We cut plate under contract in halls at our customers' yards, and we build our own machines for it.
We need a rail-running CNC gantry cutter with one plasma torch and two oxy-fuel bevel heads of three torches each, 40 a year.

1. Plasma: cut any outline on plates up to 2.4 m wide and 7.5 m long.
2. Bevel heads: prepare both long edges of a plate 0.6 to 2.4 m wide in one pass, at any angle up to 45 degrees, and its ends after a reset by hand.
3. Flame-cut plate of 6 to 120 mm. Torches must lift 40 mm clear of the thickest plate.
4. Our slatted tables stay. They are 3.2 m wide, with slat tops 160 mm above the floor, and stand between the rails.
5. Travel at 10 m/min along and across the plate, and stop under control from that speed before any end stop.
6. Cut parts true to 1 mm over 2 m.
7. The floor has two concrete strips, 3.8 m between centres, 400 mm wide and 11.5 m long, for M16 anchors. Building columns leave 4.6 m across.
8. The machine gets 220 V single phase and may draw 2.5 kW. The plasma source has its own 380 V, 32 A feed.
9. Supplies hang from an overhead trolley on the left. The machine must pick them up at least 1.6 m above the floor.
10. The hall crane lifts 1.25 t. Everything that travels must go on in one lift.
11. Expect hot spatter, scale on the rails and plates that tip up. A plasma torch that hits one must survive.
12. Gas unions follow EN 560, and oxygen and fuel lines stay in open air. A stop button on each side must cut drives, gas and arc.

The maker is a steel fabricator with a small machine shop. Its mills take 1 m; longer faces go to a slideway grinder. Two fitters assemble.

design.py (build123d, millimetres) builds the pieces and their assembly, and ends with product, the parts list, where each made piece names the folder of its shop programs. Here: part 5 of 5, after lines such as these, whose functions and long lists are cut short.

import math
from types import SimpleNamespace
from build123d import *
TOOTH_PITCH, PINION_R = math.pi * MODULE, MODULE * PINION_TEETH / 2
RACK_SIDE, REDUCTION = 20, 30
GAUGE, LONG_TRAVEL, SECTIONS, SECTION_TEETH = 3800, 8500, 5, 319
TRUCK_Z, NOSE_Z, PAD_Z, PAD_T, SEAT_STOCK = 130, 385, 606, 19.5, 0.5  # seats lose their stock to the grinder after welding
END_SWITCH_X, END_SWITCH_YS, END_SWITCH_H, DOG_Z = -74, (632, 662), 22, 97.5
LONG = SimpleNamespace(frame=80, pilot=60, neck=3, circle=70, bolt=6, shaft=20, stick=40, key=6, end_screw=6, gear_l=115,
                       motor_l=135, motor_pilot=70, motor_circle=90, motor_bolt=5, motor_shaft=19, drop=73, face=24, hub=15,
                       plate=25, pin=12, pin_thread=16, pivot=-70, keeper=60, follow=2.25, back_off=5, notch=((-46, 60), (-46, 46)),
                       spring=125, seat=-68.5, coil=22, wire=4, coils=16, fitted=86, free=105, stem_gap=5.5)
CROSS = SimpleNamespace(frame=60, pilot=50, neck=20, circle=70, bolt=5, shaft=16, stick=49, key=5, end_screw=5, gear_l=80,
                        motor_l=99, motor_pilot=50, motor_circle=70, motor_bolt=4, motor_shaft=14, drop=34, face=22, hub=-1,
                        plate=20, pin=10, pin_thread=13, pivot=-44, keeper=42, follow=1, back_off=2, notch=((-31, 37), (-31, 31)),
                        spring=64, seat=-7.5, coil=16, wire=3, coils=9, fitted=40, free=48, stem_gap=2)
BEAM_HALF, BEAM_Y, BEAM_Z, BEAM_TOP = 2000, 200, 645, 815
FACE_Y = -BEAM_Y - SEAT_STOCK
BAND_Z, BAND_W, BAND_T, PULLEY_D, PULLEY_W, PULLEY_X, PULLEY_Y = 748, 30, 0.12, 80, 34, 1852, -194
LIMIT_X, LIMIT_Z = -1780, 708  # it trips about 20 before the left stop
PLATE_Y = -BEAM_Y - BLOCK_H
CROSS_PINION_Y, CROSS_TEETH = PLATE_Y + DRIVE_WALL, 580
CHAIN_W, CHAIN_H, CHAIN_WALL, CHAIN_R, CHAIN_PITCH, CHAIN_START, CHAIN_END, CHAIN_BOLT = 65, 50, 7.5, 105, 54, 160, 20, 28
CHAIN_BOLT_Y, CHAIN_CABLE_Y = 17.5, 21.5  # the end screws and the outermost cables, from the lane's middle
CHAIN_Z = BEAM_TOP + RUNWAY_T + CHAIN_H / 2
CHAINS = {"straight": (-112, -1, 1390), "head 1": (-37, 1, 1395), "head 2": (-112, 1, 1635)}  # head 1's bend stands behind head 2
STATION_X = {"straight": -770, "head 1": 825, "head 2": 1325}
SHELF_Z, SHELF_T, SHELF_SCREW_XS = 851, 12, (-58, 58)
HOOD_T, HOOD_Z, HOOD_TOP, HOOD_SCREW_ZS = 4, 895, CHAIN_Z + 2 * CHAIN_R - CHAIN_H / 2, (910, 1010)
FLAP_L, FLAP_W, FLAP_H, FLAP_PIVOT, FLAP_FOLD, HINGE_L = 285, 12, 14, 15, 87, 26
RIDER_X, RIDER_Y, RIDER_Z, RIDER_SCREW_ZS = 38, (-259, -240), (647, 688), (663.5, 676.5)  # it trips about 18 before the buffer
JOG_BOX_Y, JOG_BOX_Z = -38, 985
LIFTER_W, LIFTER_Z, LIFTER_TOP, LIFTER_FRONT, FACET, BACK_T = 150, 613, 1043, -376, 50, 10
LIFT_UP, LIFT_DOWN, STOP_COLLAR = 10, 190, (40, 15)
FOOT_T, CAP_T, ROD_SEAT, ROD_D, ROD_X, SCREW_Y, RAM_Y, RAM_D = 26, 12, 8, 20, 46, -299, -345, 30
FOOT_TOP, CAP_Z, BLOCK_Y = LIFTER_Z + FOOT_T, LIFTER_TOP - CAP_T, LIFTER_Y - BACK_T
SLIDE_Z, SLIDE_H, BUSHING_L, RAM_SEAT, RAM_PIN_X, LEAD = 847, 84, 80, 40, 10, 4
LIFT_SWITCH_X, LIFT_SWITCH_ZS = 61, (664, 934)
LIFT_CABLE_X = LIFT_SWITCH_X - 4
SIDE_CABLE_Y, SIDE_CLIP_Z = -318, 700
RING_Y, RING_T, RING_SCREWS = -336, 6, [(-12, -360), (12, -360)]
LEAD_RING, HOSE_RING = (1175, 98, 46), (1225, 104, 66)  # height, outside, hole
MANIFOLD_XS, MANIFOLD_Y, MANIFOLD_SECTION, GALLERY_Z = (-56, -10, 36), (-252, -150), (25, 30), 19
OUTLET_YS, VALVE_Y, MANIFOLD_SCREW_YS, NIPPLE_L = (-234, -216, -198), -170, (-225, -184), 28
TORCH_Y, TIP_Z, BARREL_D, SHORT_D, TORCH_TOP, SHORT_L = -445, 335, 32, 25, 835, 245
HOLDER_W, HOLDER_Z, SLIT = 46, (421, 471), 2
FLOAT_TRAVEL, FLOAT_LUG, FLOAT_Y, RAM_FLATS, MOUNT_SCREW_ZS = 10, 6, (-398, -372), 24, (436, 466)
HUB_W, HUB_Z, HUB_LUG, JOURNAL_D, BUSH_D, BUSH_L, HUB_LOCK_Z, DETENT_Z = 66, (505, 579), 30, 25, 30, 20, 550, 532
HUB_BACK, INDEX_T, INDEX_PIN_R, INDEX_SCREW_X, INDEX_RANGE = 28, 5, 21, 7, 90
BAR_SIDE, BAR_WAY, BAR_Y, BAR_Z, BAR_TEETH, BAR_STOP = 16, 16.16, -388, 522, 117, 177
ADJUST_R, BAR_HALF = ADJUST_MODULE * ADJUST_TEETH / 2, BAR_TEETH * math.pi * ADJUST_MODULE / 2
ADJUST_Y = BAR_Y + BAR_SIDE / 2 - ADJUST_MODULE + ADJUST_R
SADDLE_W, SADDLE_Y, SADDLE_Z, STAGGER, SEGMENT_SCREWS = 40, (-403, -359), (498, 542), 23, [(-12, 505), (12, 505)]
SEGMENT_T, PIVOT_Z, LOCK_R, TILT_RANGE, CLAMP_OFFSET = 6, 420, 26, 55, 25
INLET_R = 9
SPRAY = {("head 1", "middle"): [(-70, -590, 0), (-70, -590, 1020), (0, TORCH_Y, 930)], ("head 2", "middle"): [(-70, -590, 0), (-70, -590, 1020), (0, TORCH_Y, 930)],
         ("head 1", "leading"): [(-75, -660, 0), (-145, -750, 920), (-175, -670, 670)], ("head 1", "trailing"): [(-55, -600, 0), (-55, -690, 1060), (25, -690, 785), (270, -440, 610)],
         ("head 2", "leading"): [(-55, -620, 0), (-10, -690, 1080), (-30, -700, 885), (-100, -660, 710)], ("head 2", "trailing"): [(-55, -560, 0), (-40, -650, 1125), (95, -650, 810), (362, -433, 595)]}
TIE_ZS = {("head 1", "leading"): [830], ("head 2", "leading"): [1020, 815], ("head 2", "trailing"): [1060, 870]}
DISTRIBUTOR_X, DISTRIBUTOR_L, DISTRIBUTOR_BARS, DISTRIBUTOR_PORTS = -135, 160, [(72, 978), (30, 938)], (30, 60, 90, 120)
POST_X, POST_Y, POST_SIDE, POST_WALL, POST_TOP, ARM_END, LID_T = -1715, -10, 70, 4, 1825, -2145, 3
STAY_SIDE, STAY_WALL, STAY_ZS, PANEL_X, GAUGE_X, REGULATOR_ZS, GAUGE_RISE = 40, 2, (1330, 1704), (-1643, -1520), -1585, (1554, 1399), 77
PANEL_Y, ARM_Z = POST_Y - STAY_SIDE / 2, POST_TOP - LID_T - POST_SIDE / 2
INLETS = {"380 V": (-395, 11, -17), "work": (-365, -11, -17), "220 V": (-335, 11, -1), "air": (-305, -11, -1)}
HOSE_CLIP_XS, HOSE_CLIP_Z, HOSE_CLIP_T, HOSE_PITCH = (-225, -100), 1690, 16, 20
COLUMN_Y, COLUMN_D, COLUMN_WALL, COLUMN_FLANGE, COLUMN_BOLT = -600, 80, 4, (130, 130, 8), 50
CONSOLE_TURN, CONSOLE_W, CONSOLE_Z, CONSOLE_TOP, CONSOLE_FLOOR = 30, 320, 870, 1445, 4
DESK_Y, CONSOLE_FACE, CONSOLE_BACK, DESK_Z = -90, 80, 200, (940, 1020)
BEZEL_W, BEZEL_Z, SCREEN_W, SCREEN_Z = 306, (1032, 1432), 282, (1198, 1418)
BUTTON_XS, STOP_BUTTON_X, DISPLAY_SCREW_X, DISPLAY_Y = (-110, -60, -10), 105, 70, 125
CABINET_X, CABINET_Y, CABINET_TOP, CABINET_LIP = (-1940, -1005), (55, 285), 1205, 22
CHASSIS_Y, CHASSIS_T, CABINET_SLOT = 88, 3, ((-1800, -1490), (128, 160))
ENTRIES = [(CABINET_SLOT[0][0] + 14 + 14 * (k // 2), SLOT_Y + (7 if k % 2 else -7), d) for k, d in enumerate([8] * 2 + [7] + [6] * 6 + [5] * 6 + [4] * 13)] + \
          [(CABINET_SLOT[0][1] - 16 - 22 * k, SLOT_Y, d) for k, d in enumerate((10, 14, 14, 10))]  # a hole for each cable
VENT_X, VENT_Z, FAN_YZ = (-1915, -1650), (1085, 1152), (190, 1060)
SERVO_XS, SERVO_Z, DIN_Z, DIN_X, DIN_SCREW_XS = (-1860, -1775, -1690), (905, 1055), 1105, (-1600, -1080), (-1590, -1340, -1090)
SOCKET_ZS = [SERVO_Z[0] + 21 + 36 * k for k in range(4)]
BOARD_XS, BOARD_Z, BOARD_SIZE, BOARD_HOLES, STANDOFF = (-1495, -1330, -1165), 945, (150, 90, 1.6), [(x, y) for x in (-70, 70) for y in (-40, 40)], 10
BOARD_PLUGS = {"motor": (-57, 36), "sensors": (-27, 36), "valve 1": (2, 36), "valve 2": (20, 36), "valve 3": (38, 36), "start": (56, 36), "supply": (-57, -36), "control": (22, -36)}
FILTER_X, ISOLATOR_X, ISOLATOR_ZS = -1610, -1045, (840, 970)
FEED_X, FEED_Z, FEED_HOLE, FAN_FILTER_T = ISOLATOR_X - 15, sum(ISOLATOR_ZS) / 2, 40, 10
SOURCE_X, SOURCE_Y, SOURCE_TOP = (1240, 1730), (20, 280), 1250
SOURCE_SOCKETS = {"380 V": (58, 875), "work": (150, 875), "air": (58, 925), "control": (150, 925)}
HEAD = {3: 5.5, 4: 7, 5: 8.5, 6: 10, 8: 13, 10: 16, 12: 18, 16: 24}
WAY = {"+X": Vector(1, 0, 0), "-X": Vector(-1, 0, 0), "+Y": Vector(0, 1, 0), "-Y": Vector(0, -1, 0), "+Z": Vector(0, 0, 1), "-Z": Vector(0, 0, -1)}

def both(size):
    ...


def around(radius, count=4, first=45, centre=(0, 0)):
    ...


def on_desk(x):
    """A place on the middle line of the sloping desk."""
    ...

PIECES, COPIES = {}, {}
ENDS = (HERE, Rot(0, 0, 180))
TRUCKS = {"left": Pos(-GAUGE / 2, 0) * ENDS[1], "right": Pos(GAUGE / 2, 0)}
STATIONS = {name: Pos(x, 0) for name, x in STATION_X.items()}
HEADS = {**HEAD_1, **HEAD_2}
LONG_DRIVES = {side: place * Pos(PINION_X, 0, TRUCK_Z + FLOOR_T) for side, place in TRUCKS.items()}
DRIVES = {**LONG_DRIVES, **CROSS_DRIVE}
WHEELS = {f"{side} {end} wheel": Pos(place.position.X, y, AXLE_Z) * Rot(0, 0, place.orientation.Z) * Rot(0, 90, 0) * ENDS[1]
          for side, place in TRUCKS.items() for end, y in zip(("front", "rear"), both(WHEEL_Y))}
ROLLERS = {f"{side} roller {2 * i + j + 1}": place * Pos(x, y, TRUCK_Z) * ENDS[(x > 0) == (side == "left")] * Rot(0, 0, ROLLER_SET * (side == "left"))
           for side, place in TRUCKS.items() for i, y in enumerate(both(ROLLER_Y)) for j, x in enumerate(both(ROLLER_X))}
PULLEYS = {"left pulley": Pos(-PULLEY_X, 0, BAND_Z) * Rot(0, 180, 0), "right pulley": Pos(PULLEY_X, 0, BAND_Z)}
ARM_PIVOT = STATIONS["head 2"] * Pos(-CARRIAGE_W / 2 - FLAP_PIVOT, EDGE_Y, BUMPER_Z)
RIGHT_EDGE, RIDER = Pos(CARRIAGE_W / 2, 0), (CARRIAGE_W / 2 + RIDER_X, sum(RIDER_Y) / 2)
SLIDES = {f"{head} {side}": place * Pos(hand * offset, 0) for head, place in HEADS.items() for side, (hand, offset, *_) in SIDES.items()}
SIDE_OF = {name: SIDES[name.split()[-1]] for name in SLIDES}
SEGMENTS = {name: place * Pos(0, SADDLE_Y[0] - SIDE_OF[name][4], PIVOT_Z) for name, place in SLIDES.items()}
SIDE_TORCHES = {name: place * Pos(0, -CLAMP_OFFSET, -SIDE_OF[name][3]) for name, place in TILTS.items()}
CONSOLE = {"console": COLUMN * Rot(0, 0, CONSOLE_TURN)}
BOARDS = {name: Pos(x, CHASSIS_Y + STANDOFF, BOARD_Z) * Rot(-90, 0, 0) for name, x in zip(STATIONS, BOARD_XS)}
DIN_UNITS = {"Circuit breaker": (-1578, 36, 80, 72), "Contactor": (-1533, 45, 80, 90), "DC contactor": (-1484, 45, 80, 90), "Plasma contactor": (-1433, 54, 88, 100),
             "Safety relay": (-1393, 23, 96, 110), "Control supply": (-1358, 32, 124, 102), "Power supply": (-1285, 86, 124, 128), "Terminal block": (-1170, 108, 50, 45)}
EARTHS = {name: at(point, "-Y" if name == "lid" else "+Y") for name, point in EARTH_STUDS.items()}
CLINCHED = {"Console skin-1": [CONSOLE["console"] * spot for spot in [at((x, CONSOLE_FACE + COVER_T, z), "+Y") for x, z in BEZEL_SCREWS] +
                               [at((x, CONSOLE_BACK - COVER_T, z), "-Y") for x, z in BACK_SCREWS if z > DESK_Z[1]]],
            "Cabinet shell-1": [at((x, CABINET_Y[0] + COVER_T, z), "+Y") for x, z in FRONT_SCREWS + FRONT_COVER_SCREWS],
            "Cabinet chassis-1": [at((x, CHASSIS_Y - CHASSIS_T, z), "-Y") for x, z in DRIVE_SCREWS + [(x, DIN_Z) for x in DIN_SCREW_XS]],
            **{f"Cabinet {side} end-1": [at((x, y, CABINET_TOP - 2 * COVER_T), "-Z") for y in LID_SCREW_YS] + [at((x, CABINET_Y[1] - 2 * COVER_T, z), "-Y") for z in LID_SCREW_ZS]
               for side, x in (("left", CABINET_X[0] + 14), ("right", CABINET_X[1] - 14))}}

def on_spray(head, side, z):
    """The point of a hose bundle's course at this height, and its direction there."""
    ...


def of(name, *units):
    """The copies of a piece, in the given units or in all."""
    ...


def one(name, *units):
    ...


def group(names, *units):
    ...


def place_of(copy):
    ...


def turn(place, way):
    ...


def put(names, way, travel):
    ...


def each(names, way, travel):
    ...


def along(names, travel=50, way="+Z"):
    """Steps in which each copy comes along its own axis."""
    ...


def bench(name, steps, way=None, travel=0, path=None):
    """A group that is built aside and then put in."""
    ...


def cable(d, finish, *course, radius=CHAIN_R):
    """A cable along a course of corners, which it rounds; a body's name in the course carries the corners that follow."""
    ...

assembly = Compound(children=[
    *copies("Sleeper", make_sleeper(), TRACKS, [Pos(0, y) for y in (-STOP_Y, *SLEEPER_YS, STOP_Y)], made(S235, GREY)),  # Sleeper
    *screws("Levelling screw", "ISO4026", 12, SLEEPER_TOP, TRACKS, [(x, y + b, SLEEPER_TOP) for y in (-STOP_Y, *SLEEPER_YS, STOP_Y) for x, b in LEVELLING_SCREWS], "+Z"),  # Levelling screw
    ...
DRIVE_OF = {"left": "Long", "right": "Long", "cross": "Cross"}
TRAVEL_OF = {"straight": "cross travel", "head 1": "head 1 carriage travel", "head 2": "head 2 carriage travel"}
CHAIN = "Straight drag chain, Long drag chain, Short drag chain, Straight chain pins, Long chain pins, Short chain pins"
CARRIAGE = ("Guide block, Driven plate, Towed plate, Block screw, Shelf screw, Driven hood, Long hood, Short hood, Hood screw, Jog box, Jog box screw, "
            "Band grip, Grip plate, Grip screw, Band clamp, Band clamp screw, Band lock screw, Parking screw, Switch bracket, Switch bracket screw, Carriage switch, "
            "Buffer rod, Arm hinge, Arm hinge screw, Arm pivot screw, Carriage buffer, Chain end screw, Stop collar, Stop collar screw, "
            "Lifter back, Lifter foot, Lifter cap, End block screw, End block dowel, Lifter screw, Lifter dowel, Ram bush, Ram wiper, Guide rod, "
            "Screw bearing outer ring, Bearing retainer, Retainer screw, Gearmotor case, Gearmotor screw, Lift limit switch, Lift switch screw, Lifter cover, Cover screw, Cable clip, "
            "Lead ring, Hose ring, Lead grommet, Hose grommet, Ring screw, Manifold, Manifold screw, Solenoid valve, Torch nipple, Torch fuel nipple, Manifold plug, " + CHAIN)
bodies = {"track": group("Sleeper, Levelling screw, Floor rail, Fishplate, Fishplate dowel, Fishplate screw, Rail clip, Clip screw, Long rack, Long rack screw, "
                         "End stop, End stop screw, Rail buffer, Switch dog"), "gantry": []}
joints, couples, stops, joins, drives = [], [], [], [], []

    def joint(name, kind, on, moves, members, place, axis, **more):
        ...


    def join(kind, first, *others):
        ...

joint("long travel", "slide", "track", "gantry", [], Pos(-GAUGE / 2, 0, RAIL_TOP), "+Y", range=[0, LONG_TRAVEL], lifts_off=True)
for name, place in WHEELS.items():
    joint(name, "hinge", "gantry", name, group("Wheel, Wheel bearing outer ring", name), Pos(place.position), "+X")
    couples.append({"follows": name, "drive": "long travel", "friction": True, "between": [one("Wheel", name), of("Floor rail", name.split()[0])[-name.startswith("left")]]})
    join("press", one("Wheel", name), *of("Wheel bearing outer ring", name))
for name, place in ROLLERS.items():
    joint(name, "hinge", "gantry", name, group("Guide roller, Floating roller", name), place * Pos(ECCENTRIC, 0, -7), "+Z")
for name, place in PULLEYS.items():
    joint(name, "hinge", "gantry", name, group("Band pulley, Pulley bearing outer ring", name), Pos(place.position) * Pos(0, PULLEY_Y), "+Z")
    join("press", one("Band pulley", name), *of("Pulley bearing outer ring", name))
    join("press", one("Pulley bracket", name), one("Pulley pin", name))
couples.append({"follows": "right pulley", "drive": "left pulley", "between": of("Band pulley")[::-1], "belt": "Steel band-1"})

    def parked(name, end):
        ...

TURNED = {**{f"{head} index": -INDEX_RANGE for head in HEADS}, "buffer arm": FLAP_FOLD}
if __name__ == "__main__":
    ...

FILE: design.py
    for name, place in STATIONS.items():
        carriage, slide, lift, screw = f"{name} carriage", f"{name} slide", f"{name} lift", f"{name} lead screw"
        clear = {"straight": {"head 2": 1, "head 1": 1}, "head 1": {"straight": -1, "head 2": 1}, "head 2": {"straight": -1, "head 1": -1}}[name]
        joint(TRAVEL_OF[name], "slide", "gantry", carriage, group(CARRIAGE, name), place * Pos(0, PLATE_Y, BAND_Z), "+X", range=[parked(name, -1), parked(name, 1)],
              after={**TURNED, **{TRAVEL_OF[other]: parked(other, end) for other, end in clear.items()}},
              **({"holds_by": [one("Band lock screw", name), "Steel band-1"]} if name in HEADS else {}))
        joint(lift, "slide", carriage, slide, group("Lifter slide, Ball bushing, Lead nut, Lead nut screw, Straight ram, Swivel ram, Ram dowel, Ram screw, "
                                                    "Mount body, Mount screw, Index plate, Index plate screw, Hose tie", name), place * Pos(0, SCREW_Y, SLIDE_Z), "+Z", range=[-LIFT_DOWN, LIFT_UP])
        joint(screw, "hinge", carriage, screw, group("Lead screw, Screw bearing inner ring, Screw sleeve, Bearing nut, Shaft coupling, Coupling screw, Gearmotor shaft", name), place * Pos(0, SCREW_Y, FOOT_TOP), "+Z")
        couples.append({"follows": screw, "drive": lift, "ratio": -360 / LEAD, "between": group("Lead screw, Lead nut", name), "unit": True})
        drives.append({"joint": lift, "by": group("Gearmotor case, Gearmotor shaft", name), "rated": 600, "peak": 1200, "speed": 250 * LEAD / 60})
        stops += [{"joint": lift, "at": end, "between": [one("Lifter slide", name), collar]} for end, collar in zip((-LIFT_DOWN, LIFT_UP), of("Stop collar", name)[::2])]
        join("press", one("Lifter slide", name), *of("Ball bushing", name))
        join("press", *group("Driven plate, Towed plate, Lifter dowel", name))
        join("press", one("Lifter foot", name), *group("Ram bush, Ram wiper", name), *of("End block dowel", name)[:2])
        join("press", one("Lifter cap", name), *of("End block dowel", name)[2:])
        join("press", *group("Straight ram, Swivel ram, Ram dowel", name))
        join("snap", *group("Lead ring, Hose ring, Lead grommet, Hose grommet", name))
        join("glue", *group("Lifter cover, Cable clip", name))
        join("clamp", one("Shaft coupling", name), *group("Lead screw, Gearmotor shaft", name))
    bodies["straight carriage"] += group("Drive shelf, Cross swing plate, Cross reducer case, Cross servo stator, Cross reducer screw, Cross servo screw, Shoulder screw, Mesh spring, Spring cup, Preload screw", "cross")
    joint("buffer arm", "hinge", "head 2 carriage", "buffer arm", group("Buffer arm, Carriage buffer", "buffer arm"), ARM_PIVOT, "+Y", range=[0, FLAP_FOLD], holds_by="hand")
    joint("torch float", "slide", "straight slide", "plasma torch", group("Mount magnet, Breakaway plate, Breakaway screw, Torch holder, Holder screw, Plasma torch, Plasma torch cap"),
          STATIONS["straight"] * Pos(0, sum(FLOAT_Y) / 2, sum(HOLDER_Z) / 2), "+Z", range=[0, FLOAT_TRAVEL], holds_by="load")
    stops += [{"joint": TRAVEL_OF[name], "at": parked(name, end), "between": pair} for name, end, pair in (
        ("straight", -1, ["Driven plate-1", one("Carriage buffer", "left stop")]), ("straight", 1, ["Driven plate-1", one("Carriage buffer", "head 1")]),
        ("head 1", -1, [one("Carriage buffer", "head 1"), "Driven plate-1"]), ("head 1", 1, ["Band clamp-1", "Arm hinge-1"]),
        ("head 2", -1, ["Arm hinge-1", "Band clamp-1"]), ("head 2", 1, ["Towed plate-2", one("Carriage buffer", "right stop")]))]
    stops += [{"joint": name, "at": end, "between": group(pair)} for name, far, pair in (("buffer arm", FLAP_FOLD, "Buffer arm, Arm hinge"), ("torch float", FLOAT_TRAVEL, "Mount magnet, Mount body")) for end in (0, far)]

    for name, place in DRIVES.items():
        kind, travel, on = DRIVE_OF[name], "cross travel" if name == "cross" else "long travel", "straight carriage" if name == "cross" else "gantry"
        rack = "Cross rack-1" if name == "cross" else one("Long rack", name)
        joint(f"{name} pinion", "hinge", on, f"{name} pinion", group(f"{kind} pinion, {kind} reducer output, {kind} pinion screw, End washer, Needle bearing inner ring", name), place, "+Z")
        joint(f"{name} rotor", "hinge", on, f"{name} rotor", group(f"{kind} reducer input, {kind} servo rotor, Collar screw", name), place, "+Z")
        couples.append({"follows": f"{name} pinion", "drive": travel, "ratio": math.degrees(1 / PINION_R) * (-1 if name == "left" else 1), "between": [one(f"{kind} pinion", name), rack]})
        couples.append({"follows": f"{name} rotor", "drive": f"{name} pinion", "ratio": REDUCTION, "between": group(f"{kind} reducer input, {kind} reducer output", name), "unit": True})
        force = (1.27 if name == "cross" else 2.4) / 2 * REDUCTION * 0.9 / PINION_R * 1000  # the servo drives are limited to half torque, peaks included
        drives.append({"joint": travel, "by": group(f"{kind} servo stator, {kind} servo rotor", name), "rated": round(force, -2), "peak": round(force, -2), "speed": 200})
        join("clamp", *group(f"{kind} reducer input, {kind} servo rotor", name))

    for name, place in HEADS.items():
        index = f"{name} index"
        joint(index, "hinge", f"{name} slide", f"{name} swivel", group("Swivel hub, Swivel bush, Index pin, Index detent, Index lock screw, Middle torch, Hub screw, Crossbar, Crossbar set screw, Crossbar stop screw", name),
              place * Pos(0, RAM_Y, HUB_Z[0]), "+Z", range=list(both(INDEX_RANGE)), holds_by=group("Index lock screw, Swivel ram", name))
        stops += [{"joint": index, "at": angle, "between": group("Index pin, Index plate", name)} for angle in both(INDEX_RANGE)]
        join("press", one("Swivel hub", name), *group("Swivel bush, Index pin", name))
        join("clamp", *group("Swivel hub, Middle torch", name))
    for name, place in SLIDES.items():
        head, (hand, offset, tilt, _, _) = name.rpartition(" ")[0], SIDE_OF[name]
        saddle, segment = group("Leading slide, Trailing slide, Leading segment, Trailing segment", name)
        inward, outward = hand * ((HUB_W + SADDLE_W) / 2 - offset), hand * (BAR_STOP - (HEAD[4] + SADDLE_W) / 2 - offset)
        joint(f"{name} offset", "slide", f"{head} swivel", f"{name} slide", [saddle, segment, *group("Slide lock screw, Segment screw", name)], place * Pos(0, BAR_Y, BAR_Z), "+X",
              range=sorted((inward, outward)), after={f"{name} tilt": -hand * tilt}, holds_by=[one("Slide lock screw", name), one("Crossbar", head)])
        joint(f"{name} knob", "hinge", f"{name} slide", f"{name} knob", group("Adjusting pinion, Adjusting knob, Knob set screw", name), place * Pos(0, ADJUST_Y, BAR_Z), "+Z")
        couples.append({"follows": f"{name} knob", "drive": f"{name} offset", "ratio": -math.degrees(1 / ADJUST_R), "between": [one("Adjusting pinion", name), one("Crossbar", head)]})
        joint(f"{name} tilt", "hinge", f"{name} slide", f"{name} torch", group("Torch clamp, Tilt pin, Tilt lock screw, Torch clamp screw, Side torch", name), SEGMENTS[name], "+Y",
              range=sorted((-hand * tilt, hand * (TILT_RANGE - tilt))), holds_by=[one("Tilt lock screw", name), segment])
        stops += [{"joint": f"{name} offset", "at": inward, "between": [saddle, one("Swivel hub", head)]},
                  {"joint": f"{name} offset", "at": outward, "between": [saddle, of("Crossbar stop screw", head)[hand > 0]]},
                  *[{"joint": f"{name} tilt", "at": hand * (angle - tilt), "between": [one("Tilt lock screw", name), segment]} for angle in (0, TILT_RANGE)]]
        join("press", *group("Torch clamp, Tilt pin", name))
        join("clamp", *group("Torch clamp, Side torch", name))

    for side in TRUCKS:  # MAG fillet welds
        for wall in group("Truck inner side, Truck outer side", side):
            join("weld", wall, *group("Truck deck, Console deck, Truck nose, Truck floor, Truck pad", side))
        join("weld", "Beam bottom-1", one("Beam foot", side))
        join("press", *group("Truck pad, Beam dowel", side))
        join("press", *group("Long pinion, Needle bearing inner ring", side))
        for k, dowel in enumerate(of("Fishplate dowel", side)):
            join("press", of("Floor rail", side)[(k + 1) // 2], dowel)
    for wall in group("Beam top, Beam face"):
        join("weld", wall, "Beam bottom-1", *group("Diaphragm, Beam end"))
    join("weld", "Beam top-1", "Beam face-1")
    join("weld", "Beam face-1", *of("Rail shoulder"))
    join("weld", "Band tube-1", *of("Diaphragm"))
    join("weld", "Post-1", "Post lid-1", *group("Post foot, Post arm, Panel stay"))
    join("weld", "Post arm-1", "Post lid-2")
    join("weld", "Gas panel-1", *group("Panel stay, Hose eye"))
    join("weld", "Console column-1", *of("Column flange"))
    join("weld", "Console skin-1", *of("Console side"))
    join("weld", "Console floor-1", *of("Console side"))
    join("weld", "Cabinet shell-1", *group("Cabinet left end, Cabinet right end"))
    join("snap", "DIN rail-1", *group(", ".join(DIN_UNITS)))
    join("snap", "Beam top-1", *group("Left edge trim, Right edge trim, Source edge trim, Cable entry"))
    for sheet in CLINCHED:
        join("press", sheet, *of("Clinch nut", sheet))
    for name in EARTHS:
        join("press", f"Cabinet {name}-1", one("Earth stud", name))
    join("snap", "Cabinet chassis-1", "Chassis grommet-1")
    join("clamp", "Torch holder-1", "Plasma torch-1")
    join("magnet", "Mount magnet-1", "Breakaway plate-1")
    join("glue", "Rating plate-1", "Truck deck-3")
    bodies["gantry"] = [copy for name in COPIES for copy in of(name) if not any(copy in members for members in bodies.values())]

    # ------------------------------------------------------------ order of assembly

    # Set screws, the pinions' end screws and screws that clamp only sheet go in with medium thread lock; gas fittings with a sealant fit for oxygen.
    # Each guide rail is pushed down on its shoulder as it is screwed on. The gas train is leak-tested with nitrogen at 15 bar once its hoses are on.

    def sheet_with_nuts(sheet):
        return [*put(sheet, "+Z", 50), *along(of("Clinch nut", sheet), 8)]

    def earth_point(name):
        return [*along(of("Earth stud", name), 20, "-Z"), *along(of("Earth nut", name), 15)]

    def drive_set(name):
        """Swing plate, reducer, pinion and motor, built on the bench."""
        kind = DRIVE_OF[name]
        gear = put(of(f"{kind} pinion", name), "-Z", 70)
        if name == "cross":
            gear += put("End washer-1", "-Z", 20)
        else:
            rings = put(group("Needle bearing inner ring, Needle bearing outer ring", name), "-Z", 30)
            gear = [*bench(f"{name} pinion", gear + rings, "-Z", 70), *put(of("Pinion bell", name), "-Z", 120)]
        return [*put(group(f"{kind} reducer case, {kind} reducer output, {kind} reducer input", name), "+Z", 50), *put(of(f"{kind} swing plate", name), "-Z", 70),
                *gear, *along(group(f"{kind} reducer screw, {kind} pinion screw", name), 100),
                *put(group(f"{kind} servo stator, {kind} servo rotor", name), "+Z", 60), *along(of(f"{kind} servo screw", name), 150), *along(of("Collar screw", name))]

    def preload(name, out):
        away = turn(DRIVES[name], WAY["+X"])
        pins = [{"put": [screw], "path": [[0, 0, 45], turn(DRIVES[name], (0, side, 0)), *out]} for screw, side in zip(group("Shoulder screw, Long shoulder screw", name), both(15))]
        spring = bench(f"{name} spring", [*put(group("Spring cup, Long spring cup", name), "+Z", 50), *put(group("Mesh spring, Long mesh spring", name), -away, 90)], path=[away * 8.5, turn(DRIVES[name], (0, 7, 0)), *out])
        return [*pins, *spring, *along(group("Preload screw, Long preload screw", name), 45)]

    def truck(side):
        out, wheels, rollers = turn(TRUCKS[side], WAY["+X"]), [w for w in WHEELS if w.startswith(side)], [r for r in ROLLERS if r.startswith(side)]
        steps = [*put(of("Truck inner side", side), "+Z", 50), *each(group("Truck floor, Truck nose, Truck deck, Console deck, Truck outer side", side), out, 220), *put(of("Truck pad", side), "+Z", 50)]
        for w in wheels:
            bearings = [[a, b] for a, b in zip(of("Wheel bearing outer ring", w), of("Wheel bearing inner ring", w))]
            steps += bench(w, [*put(of("Wheel", w), "+Z", 50), *along(bearings[0], 40), *put(of("Bearing spacer", w), -out, 60), *along(bearings[1], 40)], path=[[0, -math.copysign(15, WHEELS[w].position.Y), 0], [0, 0, -200]])
            steps += [*put(of("Axle spacer", w), "-Z", 150), *along(of("Wheel axle", w), 230), *along(of("Axle screw", w))]
        for r in rollers:
            by_the_nose = [[0, 0, 110], [TRUCKS[side].position.X - ROLLERS[r].position.X, 0, 0], [0, math.copysign(120, ROLLERS[r].position.Y), 0]]
            steps += [*put(group("Guide roller stud, Guide roller, Floating roller stud, Floating roller", r), "-Z", 50), *[{"put": [copy], "path": by_the_nose} for copy in group("Roller washer, Roller nut", r)]]
        steps += [{"put": of("Drive rest", side), "path": [[0, 0, 70], out * 250]}]
        return [*steps, *put(of("End switch", side), "-Z", 40), *along(of("End switch screw", side)), *along(of("Beam dowel", side))]

    def lifter(name):
        outer, inner = of("Screw bearing outer ring", name), of("Screw bearing inner ring", name)
        steps = [*put(of("Lifter back", name), "-Y", 50), *put(of("Lift limit switch", name), "-Y", 30), *along(of("Lift switch screw", name))]
        steps += bench(f"{name} foot", [*put(of("Lifter foot", name), "+Z", 50), *put(of("Ram bush", name), "+Z", 30), *put(of("Ram wiper", name), "-Z", 20)], "-Y", 50)
        steps += [*along([s for s in group("End block dowel, End block screw", name) if place_of(s).position.Z < CAP_Z]), *put([outer[0], inner[0]], "+Z", 60), *put([outer[1], inner[1]], "+Z", 60)]
        steps += [*put(of("Bearing retainer", name), "+Z", 40), *along(of("Retainer screw", name)), *put(of("Guide rod", name), "+Z", 60), *put(of("Stop collar", name)[:2], "+Z", 420)]
        steps += bench(f"{name} slide", [*put(of("Lifter slide", name), "+Z", 50), *put(of("Ball bushing", name), "-Z", 100), *put(group("Lead screw, Lead nut", name), "-Z", 200),
                                         *along(of("Lead nut screw", name))], "+Z", 460)
        steps += [*put(of("Screw sleeve", name), "-Z", 40), *each(of("Bearing nut", name), "-Z", 50)]
        steps += [*bench(f"{name} ram", [*put(group("Straight ram, Swivel ram", name), "+Z", 50), *along(of("Ram dowel", name), 20)], "-Z", 320), *along(of("Ram screw", name), 70)]
        steps += [*put(of("Stop collar", name)[2:], "+Z", 120), *along(of("Stop collar screw", name), 80), *put(of("Shaft coupling", name), "+Z", 70)]
        steps += bench(f"{name} cap", [*put(of("Lifter cap", name), "+Z", 50), *put(group("Gearmotor case, Gearmotor shaft", name), "+Z", 60), *along(of("Gearmotor screw", name))], "+Z", 60)
        return [*steps, *along([s for s in group("End block dowel, End block screw", name) if place_of(s).position.Z > CAP_Z]), *along(of("Coupling screw", name), 90)]

    def side_slide(name):
        saddle, segment = group("Leading slide, Trailing slide, Leading segment, Trailing segment", name)
        return [*put(saddle, "+Z", 50), *put(segment, "-Y", 30), *along(of("Segment screw", name)), *along(of("Tilt pin", name), 30), *put(of("Torch clamp", name), "-Y", 30),
                *along(of("Tilt lock screw", name), 30), *along(of("Side torch", name), 200), *along(of("Torch clamp screw", name))]

    def bevel_head(name):
        steps = [*put(of("Swivel hub", name), "+Z", 50), *along(of("Swivel bush", name), 40), *along(of("Index pin", name), 30), *put(of("Crossbar", name), "+X", 240), *along(of("Crossbar set screw", name))]
        for side in (s for s in SLIDES if s.startswith(name)):
            steps += bench(side, side_slide(side), Vector(SIDE_OF[side][0], 0, 0), 130)
            steps += [*put(of("Adjusting pinion", side), "-Z", 75), *put(of("Adjusting knob", side), "+Z", 30), *along(of("Knob set screw", side), 12), *along(of("Slide lock screw", side), 25)]
        return [*steps, *along(of("Crossbar stop screw", name), 20), *put(of("Middle torch", name), "+Z", 230), *along(of("Hub screw", name), 45)]

    order = [*put(of("Sleeper")[0::2], "+Z", 50), *put(of("Sleeper")[1::2], "+Z", 50), *along(of("Levelling screw"), 30), *each(of("Floor rail"), "+Z", 150)]
    order += [*along(of("Fishplate"), 60, "-X"), *along(of("Fishplate dowel"), 50, "-Z"), *along(of("Fishplate screw")), *put(of("Rail clip"), "+Z", 30), *along(of("Clip screw"))]
    order += [*[step for rack in of("Long rack") for step in along([rack], 60, "+X")], *along(of("Long rack screw")), *put(of("End stop"), "+Z", 60), *along(of("End stop screw")), *along(group("Rail buffer, Switch dog"), 20)]
    for side in TRUCKS:
        out = turn(TRUCKS[side], WAY["+X"])
        order += [*bench(f"{side} truck", truck(side), "+Z", 100), *bench(f"{side} drive", drive_set(side), path=[out * 5, [0, 0, 136], out * 160]), *preload(side, [[0, 0, 100], out * 150])]
        order += [*[step for s in group("Rail scraper, Nose cover", side) for step in put(s, turn(place_of(s), WAY["+Y"]), 12)], *along(group("Scraper screw, Nose cover screw", side), 15)]
    order += bench("beam", [*put("Beam top-1", "+Z", 50), *put(of("Diaphragm"), "-Y", 420), *put("Band tube-1", "+X", 3850), *put(of("Beam end"), "-Y", 420), *put("Beam face-1", "-Y", 50),
                            *put(of("Rail shoulder"), "-Y", 20), *put("Beam bottom-1", "-Z", 50), *put(of("Beam foot"), "-Z", 50)], "+Z", 100)
    for side, end in ((side, end) for side in TRUCKS for end in both(1)):
        order += [{"put": [bolt for bolt in of("Beam bolt", side) if end * place_of(bolt).position.Y > 0], "path": [[0, 0, -100], [0, -130 * end, 0], turn(TRUCKS[side], (220, 0, 0))]}]
    order += [*put(of("Guide rail"), "-Y", 60), *along(of("Guide screw")), *each(of("Cross rack"), "+Z", 40), *along(of("Cross rack screw"))]
    order += [step for name in STATIONS for x in (0, 2) for step in put(of("Guide block", name)[x:x + 2], "+X", 2900)]
    order += bench("runway", [*put("Chain runway-1", "+Z", 30), *put("Chain guard-1", "-Y", 20), *along(of("Guard screw"))], "+Z", 30)
    order += [*put(of("Chain runway")[1:], "+Z", 30), *along(of("Runway screw")), *along(of("Cross limit switch"), 45), *put(group("Left edge trim, Right edge trim, Source edge trim"), "+Z", 20)]
    for name in PULLEYS:
        bearings = [[a, b] for a, b in zip(of("Pulley bearing outer ring", name), of("Pulley bearing inner ring", name))]
        wheel = bench(name, [*put(of("Band pulley", name), "+Z", 50), *along(bearings[0], 30), *along(of("Pulley spacer", name), 40, "-Z"), *along(bearings[1], 30)], "+Y", 100)
        order += bench(f"{name} block", [*put(of("Pulley bracket", name), "+Z", 50), *wheel, *put(of("Pulley washer", name), "+Y", 60), *put(of("Pulley pin", name), "+Z", 70)], "-Y", 110)
    # The band is pushed through its tube from window to window, and led round each pulley while the block is still loose.
    order += [{"put": ["Steel band-1"], "in_place": "threaded"}, *put(group("Tension lug, Cross stop"), "-Y", 70), *along(group("Bracket screw, Lug screw, Tension screw, Cross stop screw"), 80)]

    for name in STATIONS:
        order += [*put(group("Driven plate, Towed plate", name), "-Y", 50), *along(group("Block screw, Lifter dowel", name))]
        if name in HEADS:
            order += [{"put": of("Band clamp", name), "path": [[12, 0, 0], [0, 0, -35], [0, -60, 0]]}, *along(group("Band clamp screw, Band lock screw, Parking screw", name), 90)]
        else:
            order += [*put("Band grip-1", "-Y", 40), *along(of("Band clamp screw", name), 40), *put("Grip plate-1", "+Z", 120), *along(of("Grip screw"), 40)]
        order += [*put(of("Switch bracket", name), "-Y", 40), *along(of("Switch bracket screw", name), 15), *put(of("Carriage switch", name), "-Z", 60)]
    order += bench("buffer arm", [*put("Arm hinge-1", "+Z", 50), *put("Buffer arm-1", "+Y", 30), *along(of("Arm pivot screw"), 30)], "-Y", 40)
    order += [*along(group("Arm hinge screw, Buffer rod, Stop rod"), 30), *along(of("Carriage buffer"), 20)]
    order += [*put("Drive shelf-1", "+Z", 200), *along(of("Shelf screw")), *bench("cross drive", drive_set("cross"), "+Z", 230), *preload("cross", [[0, 0, 200]])]
    for name in STATIONS:
        hood = put(group("Driven hood, Long hood, Short hood", name), "+Z", 200)
        if name in HEADS:
            fittings = [*put(of("Manifold", name), "+Z", 30), *along(group("Manifold screw, Manifold plug, Torch nipple, Torch fuel nipple, Solenoid valve", name), 20)]
            box = [*put("Jog box-1", "-X", 30), *along(of("Jog box screw"), 60)] * (name == "head 1")
            hood = bench(f"{name} hood", hood + fittings + box, "+Z", 200)
        order += [*hood, *along(of("Hood screw", name), 20), *bench(f"{name} lifter", lifter(name), "-Y", 60), *along(of("Lifter screw", name), 130)]
        order += [*put(group("Lead ring, Hose ring", name), "+Z", 30), *along(of("Ring screw", name), 30), *along(group("Lead grommet, Hose grommet", name), 15)]
        order += [*put(of("Lifter cover", name), "-Y", 130), *along(of("Cover screw", name), 20), *put(of("Cable clip", name), "+X", 10)]
    order += [*put(group("Mount body, Mount magnet"), "-Y", 30), *along(of("Mount screw"))]
    order += bench("torch", [*put("Torch holder-1", "+Z", 50), *put("Breakaway plate-1", "+Y", 20), *along(of("Breakaway screw"), 30),
                             *put(group("Plasma torch, Plasma torch cap"), "-Z", 380), *along(of("Holder screw"))], "-Y", 40)
    for name in HEADS:
        order += [*bench(f"{name} bevel head", bevel_head(name), path=[[0, 0, -80], [0, -200, 0]]), *put(of("Index plate", name), "-Z", 30), *along(group("Index plate screw, Index detent, Index lock screw", name), 30)]
    order += [*each([group(CHAIN + ", Chain anchor", name) for name in ("head 2", "straight", "head 1")], "+Y", 20), *along(group("Chain anchor screw, Chain end screw"), 20)]
    order += bench("distributor", [*put("Distributor bracket-1", "+Z", 30), *put(of("Distributor bar"), "+X", 30), *along(group("Bar screw, Distributor nipple, Distributor fuel nipple, Distributor plug"), 20)], "+Z", 50)
    order += [*along(of("Distributor screw"), 20), *put(group("Plasma source, Plasma source panel"), "+Z", 50), *along(of("Source screw"), 20)]
    ends = [step for end in group("Cabinet left end, Cabinet right end") for step in bench(f"{end} with nuts", sheet_with_nuts(end), "+Z", 400)]
    order += bench("cabinet", [*sheet_with_nuts("Cabinet shell-1"), *ends, *earth_point("shell"), *put("Cabinet fan-1", "-X", 40), *put("Fan filter-1", "+X", 20), *along(of("Fan screw")), *along(of("Fan nut"), 20),
                               *put(group("Filter vent, Main switch, Cabinet cover"), "-Y", 30), *along(group("Front screw, Cabinet cover screw"))], "+Z", 50)
    order += [*put("Cable entry-1", "+Z", 30), *bench("chassis", [*sheet_with_nuts("Cabinet chassis-1"), *earth_point("chassis")], "+Z", 400)]
    order += [*along(of("Cabinet screw"), 30), *put(group("Servo drive, Mains filter, DIN rail"), "+Y", 220), *along(group("Drive screw, DIN rail screw, Board standoff, Chassis grommet"), 220)]
    order += [*put(group(", ".join(DIN_UNITS) + ", Relay board"), "+Y", 220), *along(of("Board screw"), 220)]
    order += [*bench("lid", [*put("Cabinet lid-1", "+Z", 50), *earth_point("lid")], path=[[0, 1, 1], [0, 0, 400]]), *along(of("Lid screw"), 20)]
    order += bench("post", [*put("Post-1", "+Z", 50), *put("Post foot-1", "-Z", 30), *put("Post arm-1", "-X", 30), *put("Post lid-1", "+Z", 30), *put("Post lid-2", "-X", 30), *put(of("Panel stay"), "+X", 30),
                            *put("Gas panel-1", "-Y", 50), *put("Hose eye-1", "+X", 30)], "+Z", 450)
    order += [*along(group("Post screw, Cable gland"), 30), *put(of("Hose clip"), "+Y", 30), *along(of("Hose clip screw"), 30)]
    order += [*put(of("Regulator"), "+Y", 60), *along(of("Regulator knob"), 30), *[step for pair in zip(of("Gauge case"), of("Gauge dial")) for step in along(pair, 30)]]
    order += [*bench("column", [*put("Console column-1", "+Z", 50), *put("Column flange-1", "-Z", 30), *put("Column flange-2", "+Z", 30)], "+Z", 50), *along(of("Column screw"), 30)]
    order += bench("console", [*sheet_with_nuts("Console skin-1"), *along(["Console side-1"], 30, "-X"), *along(["Console side-2"], 30, "+X"), *put("Console floor-1", "-Z", 60), *put(group("Height display, Display window"), "+Z", 30),
                               {"put": of("Display screw"), "path": [[0, 0, -45], turn(CONSOLE["console"], (0, 120, 0))]}, *along([*of("Push button"), "Stop button-1"], 60),
                               {"put": of("Button nut"), "path": [turn(place_of("Button nut-1"), (0, 0, 45)), turn(CONSOLE["console"], (0, 220, 0))]},
                               *along(group("Controller, Screen, Keypad, Jog pad"), 90, "-Y"), *along(of("Controller screw"), 20)], "+Z", 50)
    order += [*along(of("Console screw"), 30), {"put": of("Console nut"), "path": [[0, 0, 35], turn(CONSOLE["console"], (0, 300, 0))]}, *along(of("Console back"), 20, "+Y"), *along(of("Console back screw"), 20)]
    order += [*along(["Stop button-2"], 60), *along(of("Rating plate"), 10), *along(of("Hatch cover"), 30, "+X"), *along(of("Hatch screw"), 20), *put(of("Hose tie"), "-Y", 20)]

    # ------------------------------------------------------------ cables and hoses

    # 220 V, 16 A: arm, two poles of the main switch, breaker, contactor, filter, then the three servo drives (4 A, 12 A peak each).
    # Its earth core goes from the main switch's earth terminal to the chassis stud, and from there to the shell's and the lid's; the cabinet's screws earth the beam, and each motor cable has its earth core.
    # 380 V, 32 A, fused at the wall: arm, three more poles of the main switch, plasma contactor, then through the beam to the plasma source.
    # The source's air and its work lead, which goes on to the table, run straight from the arm.
    # 24 V, 5 A from the control supply behind the breaker, through the terminal strip's 4 A fuses: controller, height control, jog box, switches, fan, safety relay and three coils, 3 A in all.
    # 24 V, 20 A from the power supply behind the breaker, through the DC contactor to one relay board a station, each with its own fuse: 8 A running, 17 A when all three lifts start.
    # Each servo has a power and an encoder cable to its drive; the drives take their commands from the controller through the terminal strip.
    # Each relay board drives its lifter's gearmotor (2 A, limited to 5 A) through a transistor bridge, at a speed set by pulse width; each lift limit switch blocks its direction on the board.
    # It passes on these switches, both encoder tracks and the carriage's switch. The boards of the heads switch three gas valves each.
    # That of the plasma station starts the arc with a potential-free contact, through the source's control cable, which brings back the divided arc voltage for the height control.
    # The torch mount's switch goes to the height control: while the torch is let down it marks the plate, and at any other time it stops the machine.
    # The flames are lit by hand, and their height is set from the console or the jog box.
    # The four rail switches and the left cross switch go to the terminal strip and on to the controller. The right cross limit rides on the carriages:
    # the driven carriage's switch counts while head 1 is parked, head 1's while only head 2 is, and head 2's when both are towed.
    # Both stop buttons open the safety relay, which watches the mirror contacts of the three contactors.
    # One instant contact drops the DC and plasma contactors: lifts stop, the valves shut and the plasma source goes dead.
    # The other opens the servo drives' stop inputs, through a core to the terminal strip and their command cables, and they brake. The delayed contact drops the servos' contactor 0.5 s later.
    # Cables run in corrugated conduit inside beam and trucks, and are tied down at both ends of each chain; they are drawn bare
    HOSE, WIRE, EARTH = "#a4a7a8 rubber", "black rubber", "#7a9a2a rubber"
    LOW, UP = 700, CHAIN_Z + 2 * CHAIN_R
    LID_Y, free_entries = CABINET_Y[1] - 12, list(ENTRIES)
    cables = []

    def world(place, *points):
        return [(place * Pos(p)).position for p in points]

    def entry(d):
        """Takes the next free hole of that size in the cable entry."""
        return free_entries.pop([size for _, _, size in free_entries].index(d))[:2]

    def to_beam(d, start, lane):
        """From a socket in the cabinet through the cable entry into a lane inside the beam."""
        (x, y), k = entry(d), len(cables)
        back, z = LID_Y - 9 * (k % 2), 850 + 9 * (k % 4)
        return [start, (start[0], back, start[2]), (start[0], back, z), (x, y, z), (x, y, LOW), *([(x + 90, lane, LOW)] if lane is not None else [])]

    def in_chain(station, across, up):
        lane, hand, bend = CHAINS[station]
        x = hand * (bend + CHAIN_R - up)
        return [(hand * (CHAIN_START - 8), lane + across, CHAIN_Z + up), f"{station} carriage", (x, lane + across, CHAIN_Z + up), (x, lane + across, UP - up), (STATION_X[station] + hand * (CHAIN_END + 40), lane + across, UP - up)]

    def up_chain(station, across, up):
        lane, hand, _ = CHAINS[station]
        return [(hand * 68, lane + across, LOW), (hand * 68, lane + across, CHAIN_Z + up), *in_chain(station, across, up)]

    def socket(k, level):
        return SERVO_XS[k] - 16, CHASSIS_Y + 148, SOCKET_ZS[level]

    def terminal(name, pole, side):
        x, width, height, depth = DIN_UNITS[name]
        return x + pole * width, CHASSIS_Y + depth - 14, DIN_Z + side * 0.38 * height

    def pad(station, plug):
        return tuple(world(BOARDS[station], (*BOARD_PLUGS[plug], BOARD_SIZE[2]))[0])

    def link(d, a, b, y=LID_Y - 20, finish=WIRE):
        cables.append(cable(d, finish, a, (a[0], y, a[2]), (b[0], y, b[2]), b, radius=30))

    for level, d, z in ((1, 8, 27), (2, 6, 49)):
        for k, (side, way) in enumerate((("left", -1), ("right", 1))):
            plug, corner = world(LONG_DRIVES[side], *[(0, y, LONG.plate + LONG.gear_l + z) for y in (LONG.frame / 2 + 12, 115 - 10 * level)])
            course = to_beam(d, socket(k, level), 150 - 12 * level if way > 0 else None) + [(1600, 150 - 12 * level, LOW)] * (way > 0)
            cables.append(cable(d, WIRE, *course, (way * GAUGE / 2, corner.Y, LOW), corner, plug, radius=40))
        x, y, z = STATION_X["straight"], CHAINS["straight"][0] + 8 * level, SHELF_Z + CROSS.plate + CROSS.gear_l + z
        cables.append(cable(d - 1, WIRE, *to_beam(d - 1, socket(2, level), y), *up_chain("straight", 8 * level, 9), (x + 40, y, UP - 9), (x + 50, y, z), (x + 68, y - 40, z), (x + 68, CROSS_PINION_Y, z), (x + 42, CROSS_PINION_Y, z)))
    for k, (name, place) in enumerate(STATIONS.items()):
        lane, hand, _ = CHAINS[name]
        body, x = f"{name} carriage", STATION_X[name]
        tails = [[(x - hand * 4, lane + CHAIN_CABLE_Y, UP + 10), (x - hand * 4, lane + CHAIN_CABLE_Y, 1125), (x + 14, -205, 1125), (x + 14, -250, 1142), (x, SCREW_Y + 17, 1142)],
                 [(x - hand * 2, lane - CHAIN_CABLE_Y, UP + 10), (x + 14, lane - 30, 1105), (x + 62, -150, 1105), (x + 62, -262, 1105), (x + 42, -274, 1075), (x + 42, -274, 1005), (x + LIFT_CABLE_X, -269, 985), (x + LIFT_CABLE_X, -269, LIFT_SWITCH_ZS[1] + 16)]]
        for j, (d, across, tail) in enumerate(zip((6, 5), (CHAIN_CABLE_Y, -CHAIN_CABLE_Y), tails)):
            cables.append(cable(d, WIRE, *to_beam(d, pad(name, ("motor", "sensors")[j]), lane + across), *up_chain(name, across, -10), *tail))
        cables.append(cable(4, WIRE, body, *[(x + LIFT_CABLE_X, -269, z) for z in (LIFT_SWITCH_ZS[1] - 16, LIFT_SWITCH_ZS[0] + 16)]))
        cables.append(cable(4, WIRE, body, (x + 42, -274, 1070), (x + 46, SCREW_Y, 1142), (x + 17, SCREW_Y, 1142), radius=15))
        side, sag = LIFTER_W / 2 + 3, 575 if name == "head 1" else 615  # the carriage switch's cable
        cables.append(cable(4, WIRE, body, *world(place, (*RIDER, RIDER_Z[0] - 9), (*RIDER, sag), (side, SIDE_CABLE_Y, sag), (side, SIDE_CABLE_Y, 1070), (42, -274, 1070)), radius=30))
        if name in HEADS:
            z = HOOD_TOP + MANIFOLD_SECTION[1] + 40
            for j, a in enumerate(MANIFOLD_XS):
                cables.append(cable(4, WIRE, *to_beam(4, pad(name, f"valve {j + 1}"), lane - 12 + 12 * j), *up_chain(name, 12 * j - 12, -11), (x + 4, lane - 12 + 12 * j, UP + 11),
                                    (x + 4, lane - 12 + 12 * j, z), (x + a, VALVE_Y + 42, z), (x + a, VALVE_Y + 19, z)))
    x, y = STATION_X["head 1"], CHAINS["head 1"][0] + CHAIN_CABLE_Y
    cables.append(cable(4, WIRE, *to_beam(4, terminal("Terminal block", 0.25, 1), y), *up_chain("head 1", CHAIN_CABLE_Y, 2), (x + 10, y, UP - 2), (x - 25, y, 1080), (x - 100, y, 1080), (x - 100, y, JOG_BOX_Z + 58)))
    link(5, pad("straight", "start"), terminal("Terminal block", 0.42, -1))

    def along_lead(shift, rise):
        """The torch lead's way from its chain through the ring, and its bow to the top of the torch."""
        return [*world(STATIONS["straight"], (50, -122 + shift, UP + rise), (50 + shift, -190, LEAD_RING[0] + rise), (shift, -275, LEAD_RING[0] + rise), (shift, -590, LEAD_RING[0] + rise)),
                "plasma torch", *world(STATIONS["straight"], (shift, -590, 970), (shift, TORCH_Y, 870))]

    cables.append(cable(22, "#b9bbbc rubber", (SOURCE_X[0] - 17, 100, 900), (1145, 100, 900), (1145, 100, LOW), (400, -122, LOW), *up_chain("straight", -10, 0),
                        *along_lead(0, 0), *world(STATIONS["straight"], (0, TORCH_Y, TIP_Z + 450))))
    cables.append(cable(4, WIRE, *to_beam(4, terminal("Terminal block", 0.42, 1), CHAINS["straight"][0] + 10), *up_chain("straight", 10, -10), *along_lead(13, 0), "straight slide",
                        *world(STATIONS["straight"], (19, TORCH_Y + 12, 790), (19, TORCH_Y + 12, 560), (12, -365, 520), (12, -365, HOLDER_Z[1] + FLOAT_TRAVEL + FLOAT_LUG))))

    def from_arm(name, low):
        """Through its gland, along the arm and down the post into the beam."""
        x, z, y = INLETS[name]
        return [(POST_X + x, POST_Y + 80, ARM_Z + z), (POST_X + x, POST_Y + y, ARM_Z + z), (POST_X + z, POST_Y + y, ARM_Z + z), (POST_X + z, POST_Y + y, low)]

    def to_source(name, x, y, low):
        lane, z = SOURCE_SOCKETS[name]
        return [(x - 120, y, low), (x, y, low), (x, y, z), (SOURCE_X[0] - 40, lane, z), (SOURCE_X[0] - 11, lane, z)]

    def earth(name):
        return tuple(world(EARTHS[name], (0, 0, 12))[0])

    def at_switch(right, up, y):
        """From the depth y in the cabinet through chassis and front into the main switch."""
        return [(FEED_X + right, depth, FEED_Z + up) for depth in (y, CABINET_Y[0])]

    for name, d, low, spot in (("220 V", 10, LOW, (-5.5, 9)), ("380 V", 14, 745, (-7.5, -5))):
        x, y = entry(d)
        cables.append(cable(d, WIRE, *from_arm(name, low), (x, y, low), (x, y, FEED_Z - 2 * d), (FEED_X - 160, y + 2 * d, FEED_Z - 2 * d), *at_switch(*spot, y + 2 * d), radius=45))
    feed, out, (x, y) = terminal("Plasma contactor", 0, 1), terminal("Plasma contactor", 0, -1), entry(14)
    cables.append(cable(14, WIRE, feed, (feed[0], LID_Y - 5, feed[2]), (FEED_X - 30, LID_Y - 5, feed[2]), *at_switch(7.5, -5, LID_Y - 5), radius=45))
    cables.append(cable(14, WIRE, out, (out[0], LID_Y - 30, out[2]), (x, LID_Y - 30, 950), (x, y, 880), (x, y, 745), (x + 150, 84, 745), *to_source("380 V", 1115, 84, 745), radius=45))
    for name, d, finish, x, y, low in (("work", 10, WIRE, 1115, 117, 730), ("air", 10, HOSE, 1155, 79, 715)):
        cables.append(cable(d, finish, *from_arm(name, low), (POST_X + 150, y, low), *to_source(name, x, y, low), radius=45))
    cables.append(cable(6, WIRE, *to_beam(6, terminal("Terminal block", 0.42, -1), 120), *to_source("control", 1170, 120, LOW), radius=30))
    cables.append(cable(4, EARTH, earth("chassis"), (earth("chassis")[0], 120, earth("chassis")[2]), *at_switch(12, 5, 120), radius=15))
    link(4, earth("chassis"), earth("shell"), 175, EARTH)
    link(4, earth("chassis"), earth("lid"), 150, EARTH)
    link(7, at_switch(5, 9, 0)[1], terminal("Circuit breaker", -0.25, 1))
    link(7, terminal("Circuit breaker", 0.25, -1), terminal("Contactor", -0.25, 1))
    link(7, terminal("Contactor", -0.25, -1), (FILTER_X - 11, CHASSIS_Y + 78, SOCKET_ZS[3]))
    for supply in ("Power supply", "Control supply"):
        link(5, terminal("Circuit breaker", -0.25, -1), terminal(supply, -0.33, -1))
        link(4, earth("chassis"), terminal(supply, 0.33, -1), finish=EARTH)
    link(7, terminal("Power supply", 0, 1), terminal("DC contactor", -0.25, 1))
    link(5, terminal("Control supply", 0.25, 1), terminal("Terminal block", -0.42, 1))
    link(5, terminal("Terminal block", -0.42, -1), terminal("Safety relay", 0, 1))
    for coil in ("Contactor", "DC contactor", "Plasma contactor"):
        link(5, terminal("Safety relay", 0, -1), terminal(coil, 0.3, -1))
    link(4, terminal("Terminal block", 0.42, 1), (CABINET_X[1] - 14, FAN_YZ[0] - 40, FAN_YZ[1] + 60))
    for k, name in enumerate(STATIONS):
        link(6, (FILTER_X - 11, CHASSIS_Y + 78, SOCKET_ZS[0]), socket(k, 0), LID_Y)
        link(5, terminal("Terminal block", -0.42 + 0.17 * k, 1), socket(k, 3), LID_Y - 6)
        link(6, terminal("DC contactor", -0.25, -1), pad(name, "supply"))
        link(7, terminal("Terminal block", -0.42 + 0.17 * k, -1), pad(name, "control"))

    for k, (d, end) in enumerate(((10, (0, 115, BEZEL_Z[0] + 19)), (5, tuple(world(on_desk(STOP_BUTTON_X), (0, 0, -42))[0])))):
        x = -GAUGE / 2 + 24 * k - 8
        start = terminal(("Terminal block", "Safety relay")[k], 0, 1)
        cables.append(cable(d, WIRE, *to_beam(d, start, None), (x, -50, LOW), (x, -50, 520), (x, -330, 320), (x, COLUMN_Y, 320),
                            *world(CONSOLE["console"], (20 * k - 6, 0, 912), (end[0], end[1] + 12 * k, 912), end), radius=35))
    cables.append(cable(5, WIRE, *world(CONSOLE["console"], (0, CONSOLE_FACE + 62, 1380), (0, 175, 1380), (0, 175, 1425), (0, DISPLAY_Y, 1425), (0, DISPLAY_Y, CONSOLE_TOP)), radius=16))
    for x in BUTTON_XS:
        cables.append(cable(4, WIRE, *world(CONSOLE["console"], world(on_desk(x), (0, 0, -42))[0], world(on_desk(x), (0, 0, -70))[0], (x, 100, 920), (x, 100, BEZEL_Z[0] + 19)), radius=14))
    cables.append(cable(5, WIRE, *to_beam(5, terminal("Safety relay", 0, 1), 100), (1700, 100, 730), (GAUGE / 2, 100, 730), (GAUGE / 2, BEAM_Y - 42, 730), radius=30))
    cables.append(cable(4, WIRE, *to_beam(4, terminal("Terminal block", 0.08, -1), None), (LIMIT_X, -20, LIMIT_Z), (LIMIT_X, FACE_Y + 30, LIMIT_Z), radius=30))
    for k, (side, end) in enumerate((side, end) for side in TRUCKS for end in ENDS):
        course = world(TRUCKS[side] * end, (-30, 30, LOW), (-30, 60, 520), (END_SWITCH_X, 330, 330), (END_SWITCH_X, 590, 330), (END_SWITCH_X, 590, TRUCK_Z - 12), (END_SWITCH_X, END_SWITCH_YS[0] - 8, TRUCK_Z - 12))
        cables.append(cable(4, WIRE, *to_beam(4, terminal("Terminal block", -0.25 + 0.17 * k, 1), 80 if side == "right" else None), *course, radius=25))

    # Oxygen and fuel stay in the open air: behind arm and post, regulators, distributor, chains, valves, manifolds, torches.
    for k, z in enumerate(REGULATOR_ZS):
        y, shift = POST_Y + (POST_SIDE + HOSE_CLIP_T) / 2, HOSE_PITCH * (0.5 - k)
        cables.append(cable(12, HOSE, (POST_X + HOSE_CLIP_XS[0] - 45, y, ARM_Z + shift), (POST_X + shift, y, ARM_Z + shift), (POST_X + shift, y, z + 70), (POST_X + shift, 110, z + 20),
                            (GAUGE_X, 110, z), (GAUGE_X, PANEL_Y + 64, z), radius=45))
        loop = ([(-1420, 2, z), (-1435, 14, 1300), (-1600, 14, 1105), (-1662, -62, 1075), (-1755, -62, 1045), (-1865, -40, 1135), (-1790, 38, 1240), (-1665, 38, 1200), (-1665, 38, 900), (-1600, -20, 823)],
                [(-1425, 2, z), (-1450, 14, 1190), (-1622, 14, 965), (-1666, -62, 945), (-1790, -62, 920), (-1865, -40, 1090), (-1785, 38, 1185), (-1650, 24, 1150), (-1650, 24, 900), (-1590, -36, 823)])[k]
        (y, top), x = DISTRIBUTOR_BARS[k], DISTRIBUTOR_X - 130 + 25 * k
        cables.append(cable(13, HOSE, (GAUGE_X + 72, 2, z), *loop, (-500, loop[-1][1], 823), (x, y, 823), (x, y, top), (DISTRIBUTOR_X - NIPPLE_L, y, top), radius=160))
    for h, (name, place) in enumerate(HEADS.items()):
        lane, x = CHAINS[name][0], STATION_X[name]
        for k, (a, (u, v)) in enumerate(zip(MANIFOLD_XS, around(INLET_R, 3, 90))):
            (y, z), port, across = DISTRIBUTOR_BARS[k == 2], DISTRIBUTOR_X + DISTRIBUTOR_PORTS[h if k == 2 else 2 * h + k], 14 - 16 * k
            cables.append(cable(10, HOSE, (port, y, z - 15 - NIPPLE_L), (port, y, 852), (75, lane + across, 852), *in_chain(name, across, 3), (x - 55 + 20 * k, lane + across, UP - 3),
                                (x - 55 + 20 * k, lane + across, 1210), (x + a, VALVE_Y, 1210), (x + a, VALVE_Y, HOOD_TOP + MANIFOLD_SECTION[1] + 66)))
            for j, (outlet, side) in enumerate(zip(OUTLET_YS, ("middle", "leading", "trailing"))):
                z, dx, (first, *rest) = HOSE_RING[0] + 13 * (j - 1), 12 * (k - 1), SPRAY[name, side]
                course = [f"{name} carriage", *world(place, (a, outlet, HOOD_TOP + MANIFOLD_SECTION[1] + NIPPLE_L), (a, outlet, z), (dx, RING_Y + 20, z), (dx, RING_Y - 25, z), (first[0] + dx, first[1] + 0.7 * v, z))]
                tied = sorted(rest + [tuple(on_spray(name, side, z)[0]) for z in TIE_ZS.get((name, side), [])], key=lambda p: -p[2])
                *upper, last = world(place, *[(p + u, q + v, r) for p, q, r in tied])
                course += [f"{name} slide", *upper, f"{name} swivel", last]
                if side == "middle":
                    course += world(place, (u, TORCH_Y + v, TORCH_TOP))
                else:
                    course += [f"{name} {side} torch", *world(SIDE_TORCHES[f"{name} {side}"], (u, v, SHORT_L + (75 if side == "leading" else 45)), (u, v, SHORT_L))]
                cables.append(cable(10, HOSE, *course, radius=300))

    def cutting(lift, long=0, cross=0):
        return {"long travel": long, **{travel: cross for travel in TRAVEL_OF.values()}, **{f"{name} lift": lift for name in STATIONS}}

    product = {
        "name": "CNC gantry cutting machine",
        "yearly": 40,
        "pieces": PIECES,
        "bodies": bodies,
        "joins": joins,
        "joints": joints,
        "stops": stops,
        "couples": couples,
        "drives": drives,
        "tools": [{"on": "Plasma torch cap-1", "at": [STATION_X["straight"], TORCH_Y, TIP_Z], "payload_kg": 5},
                  *[{"on": one("Middle torch", name), "at": [STATION_X[name], TORCH_Y, TIP_Z], "payload_kg": 5} for name in HEADS]],
        "tolerances": {"together": [["Truck pad", "Beam foot"], ["Lifter back", "Driven plate"], ["Lifter back", "Towed plate"]]},
        "cables": cables,
        "order": order,
        "show": [{"move": cutting(-130), "seconds": 1}, {"move": cutting(-130, 1500), "seconds": 2, "steady": True}, {"move": cutting(-130, 1500, -400), "seconds": 1.2, "steady": True},
                 {"move": {"head 1 index": 90, "head 2 index": 90, **cutting(0, 1500, -400)}, "seconds": 1}, {"move": {"head 1 index": 0, "head 2 index": 0, **cutting(0)}, "seconds": 1.6}],
        "spec": {"grams": 1710000, "volts": 220, "watts": 2500},
    }
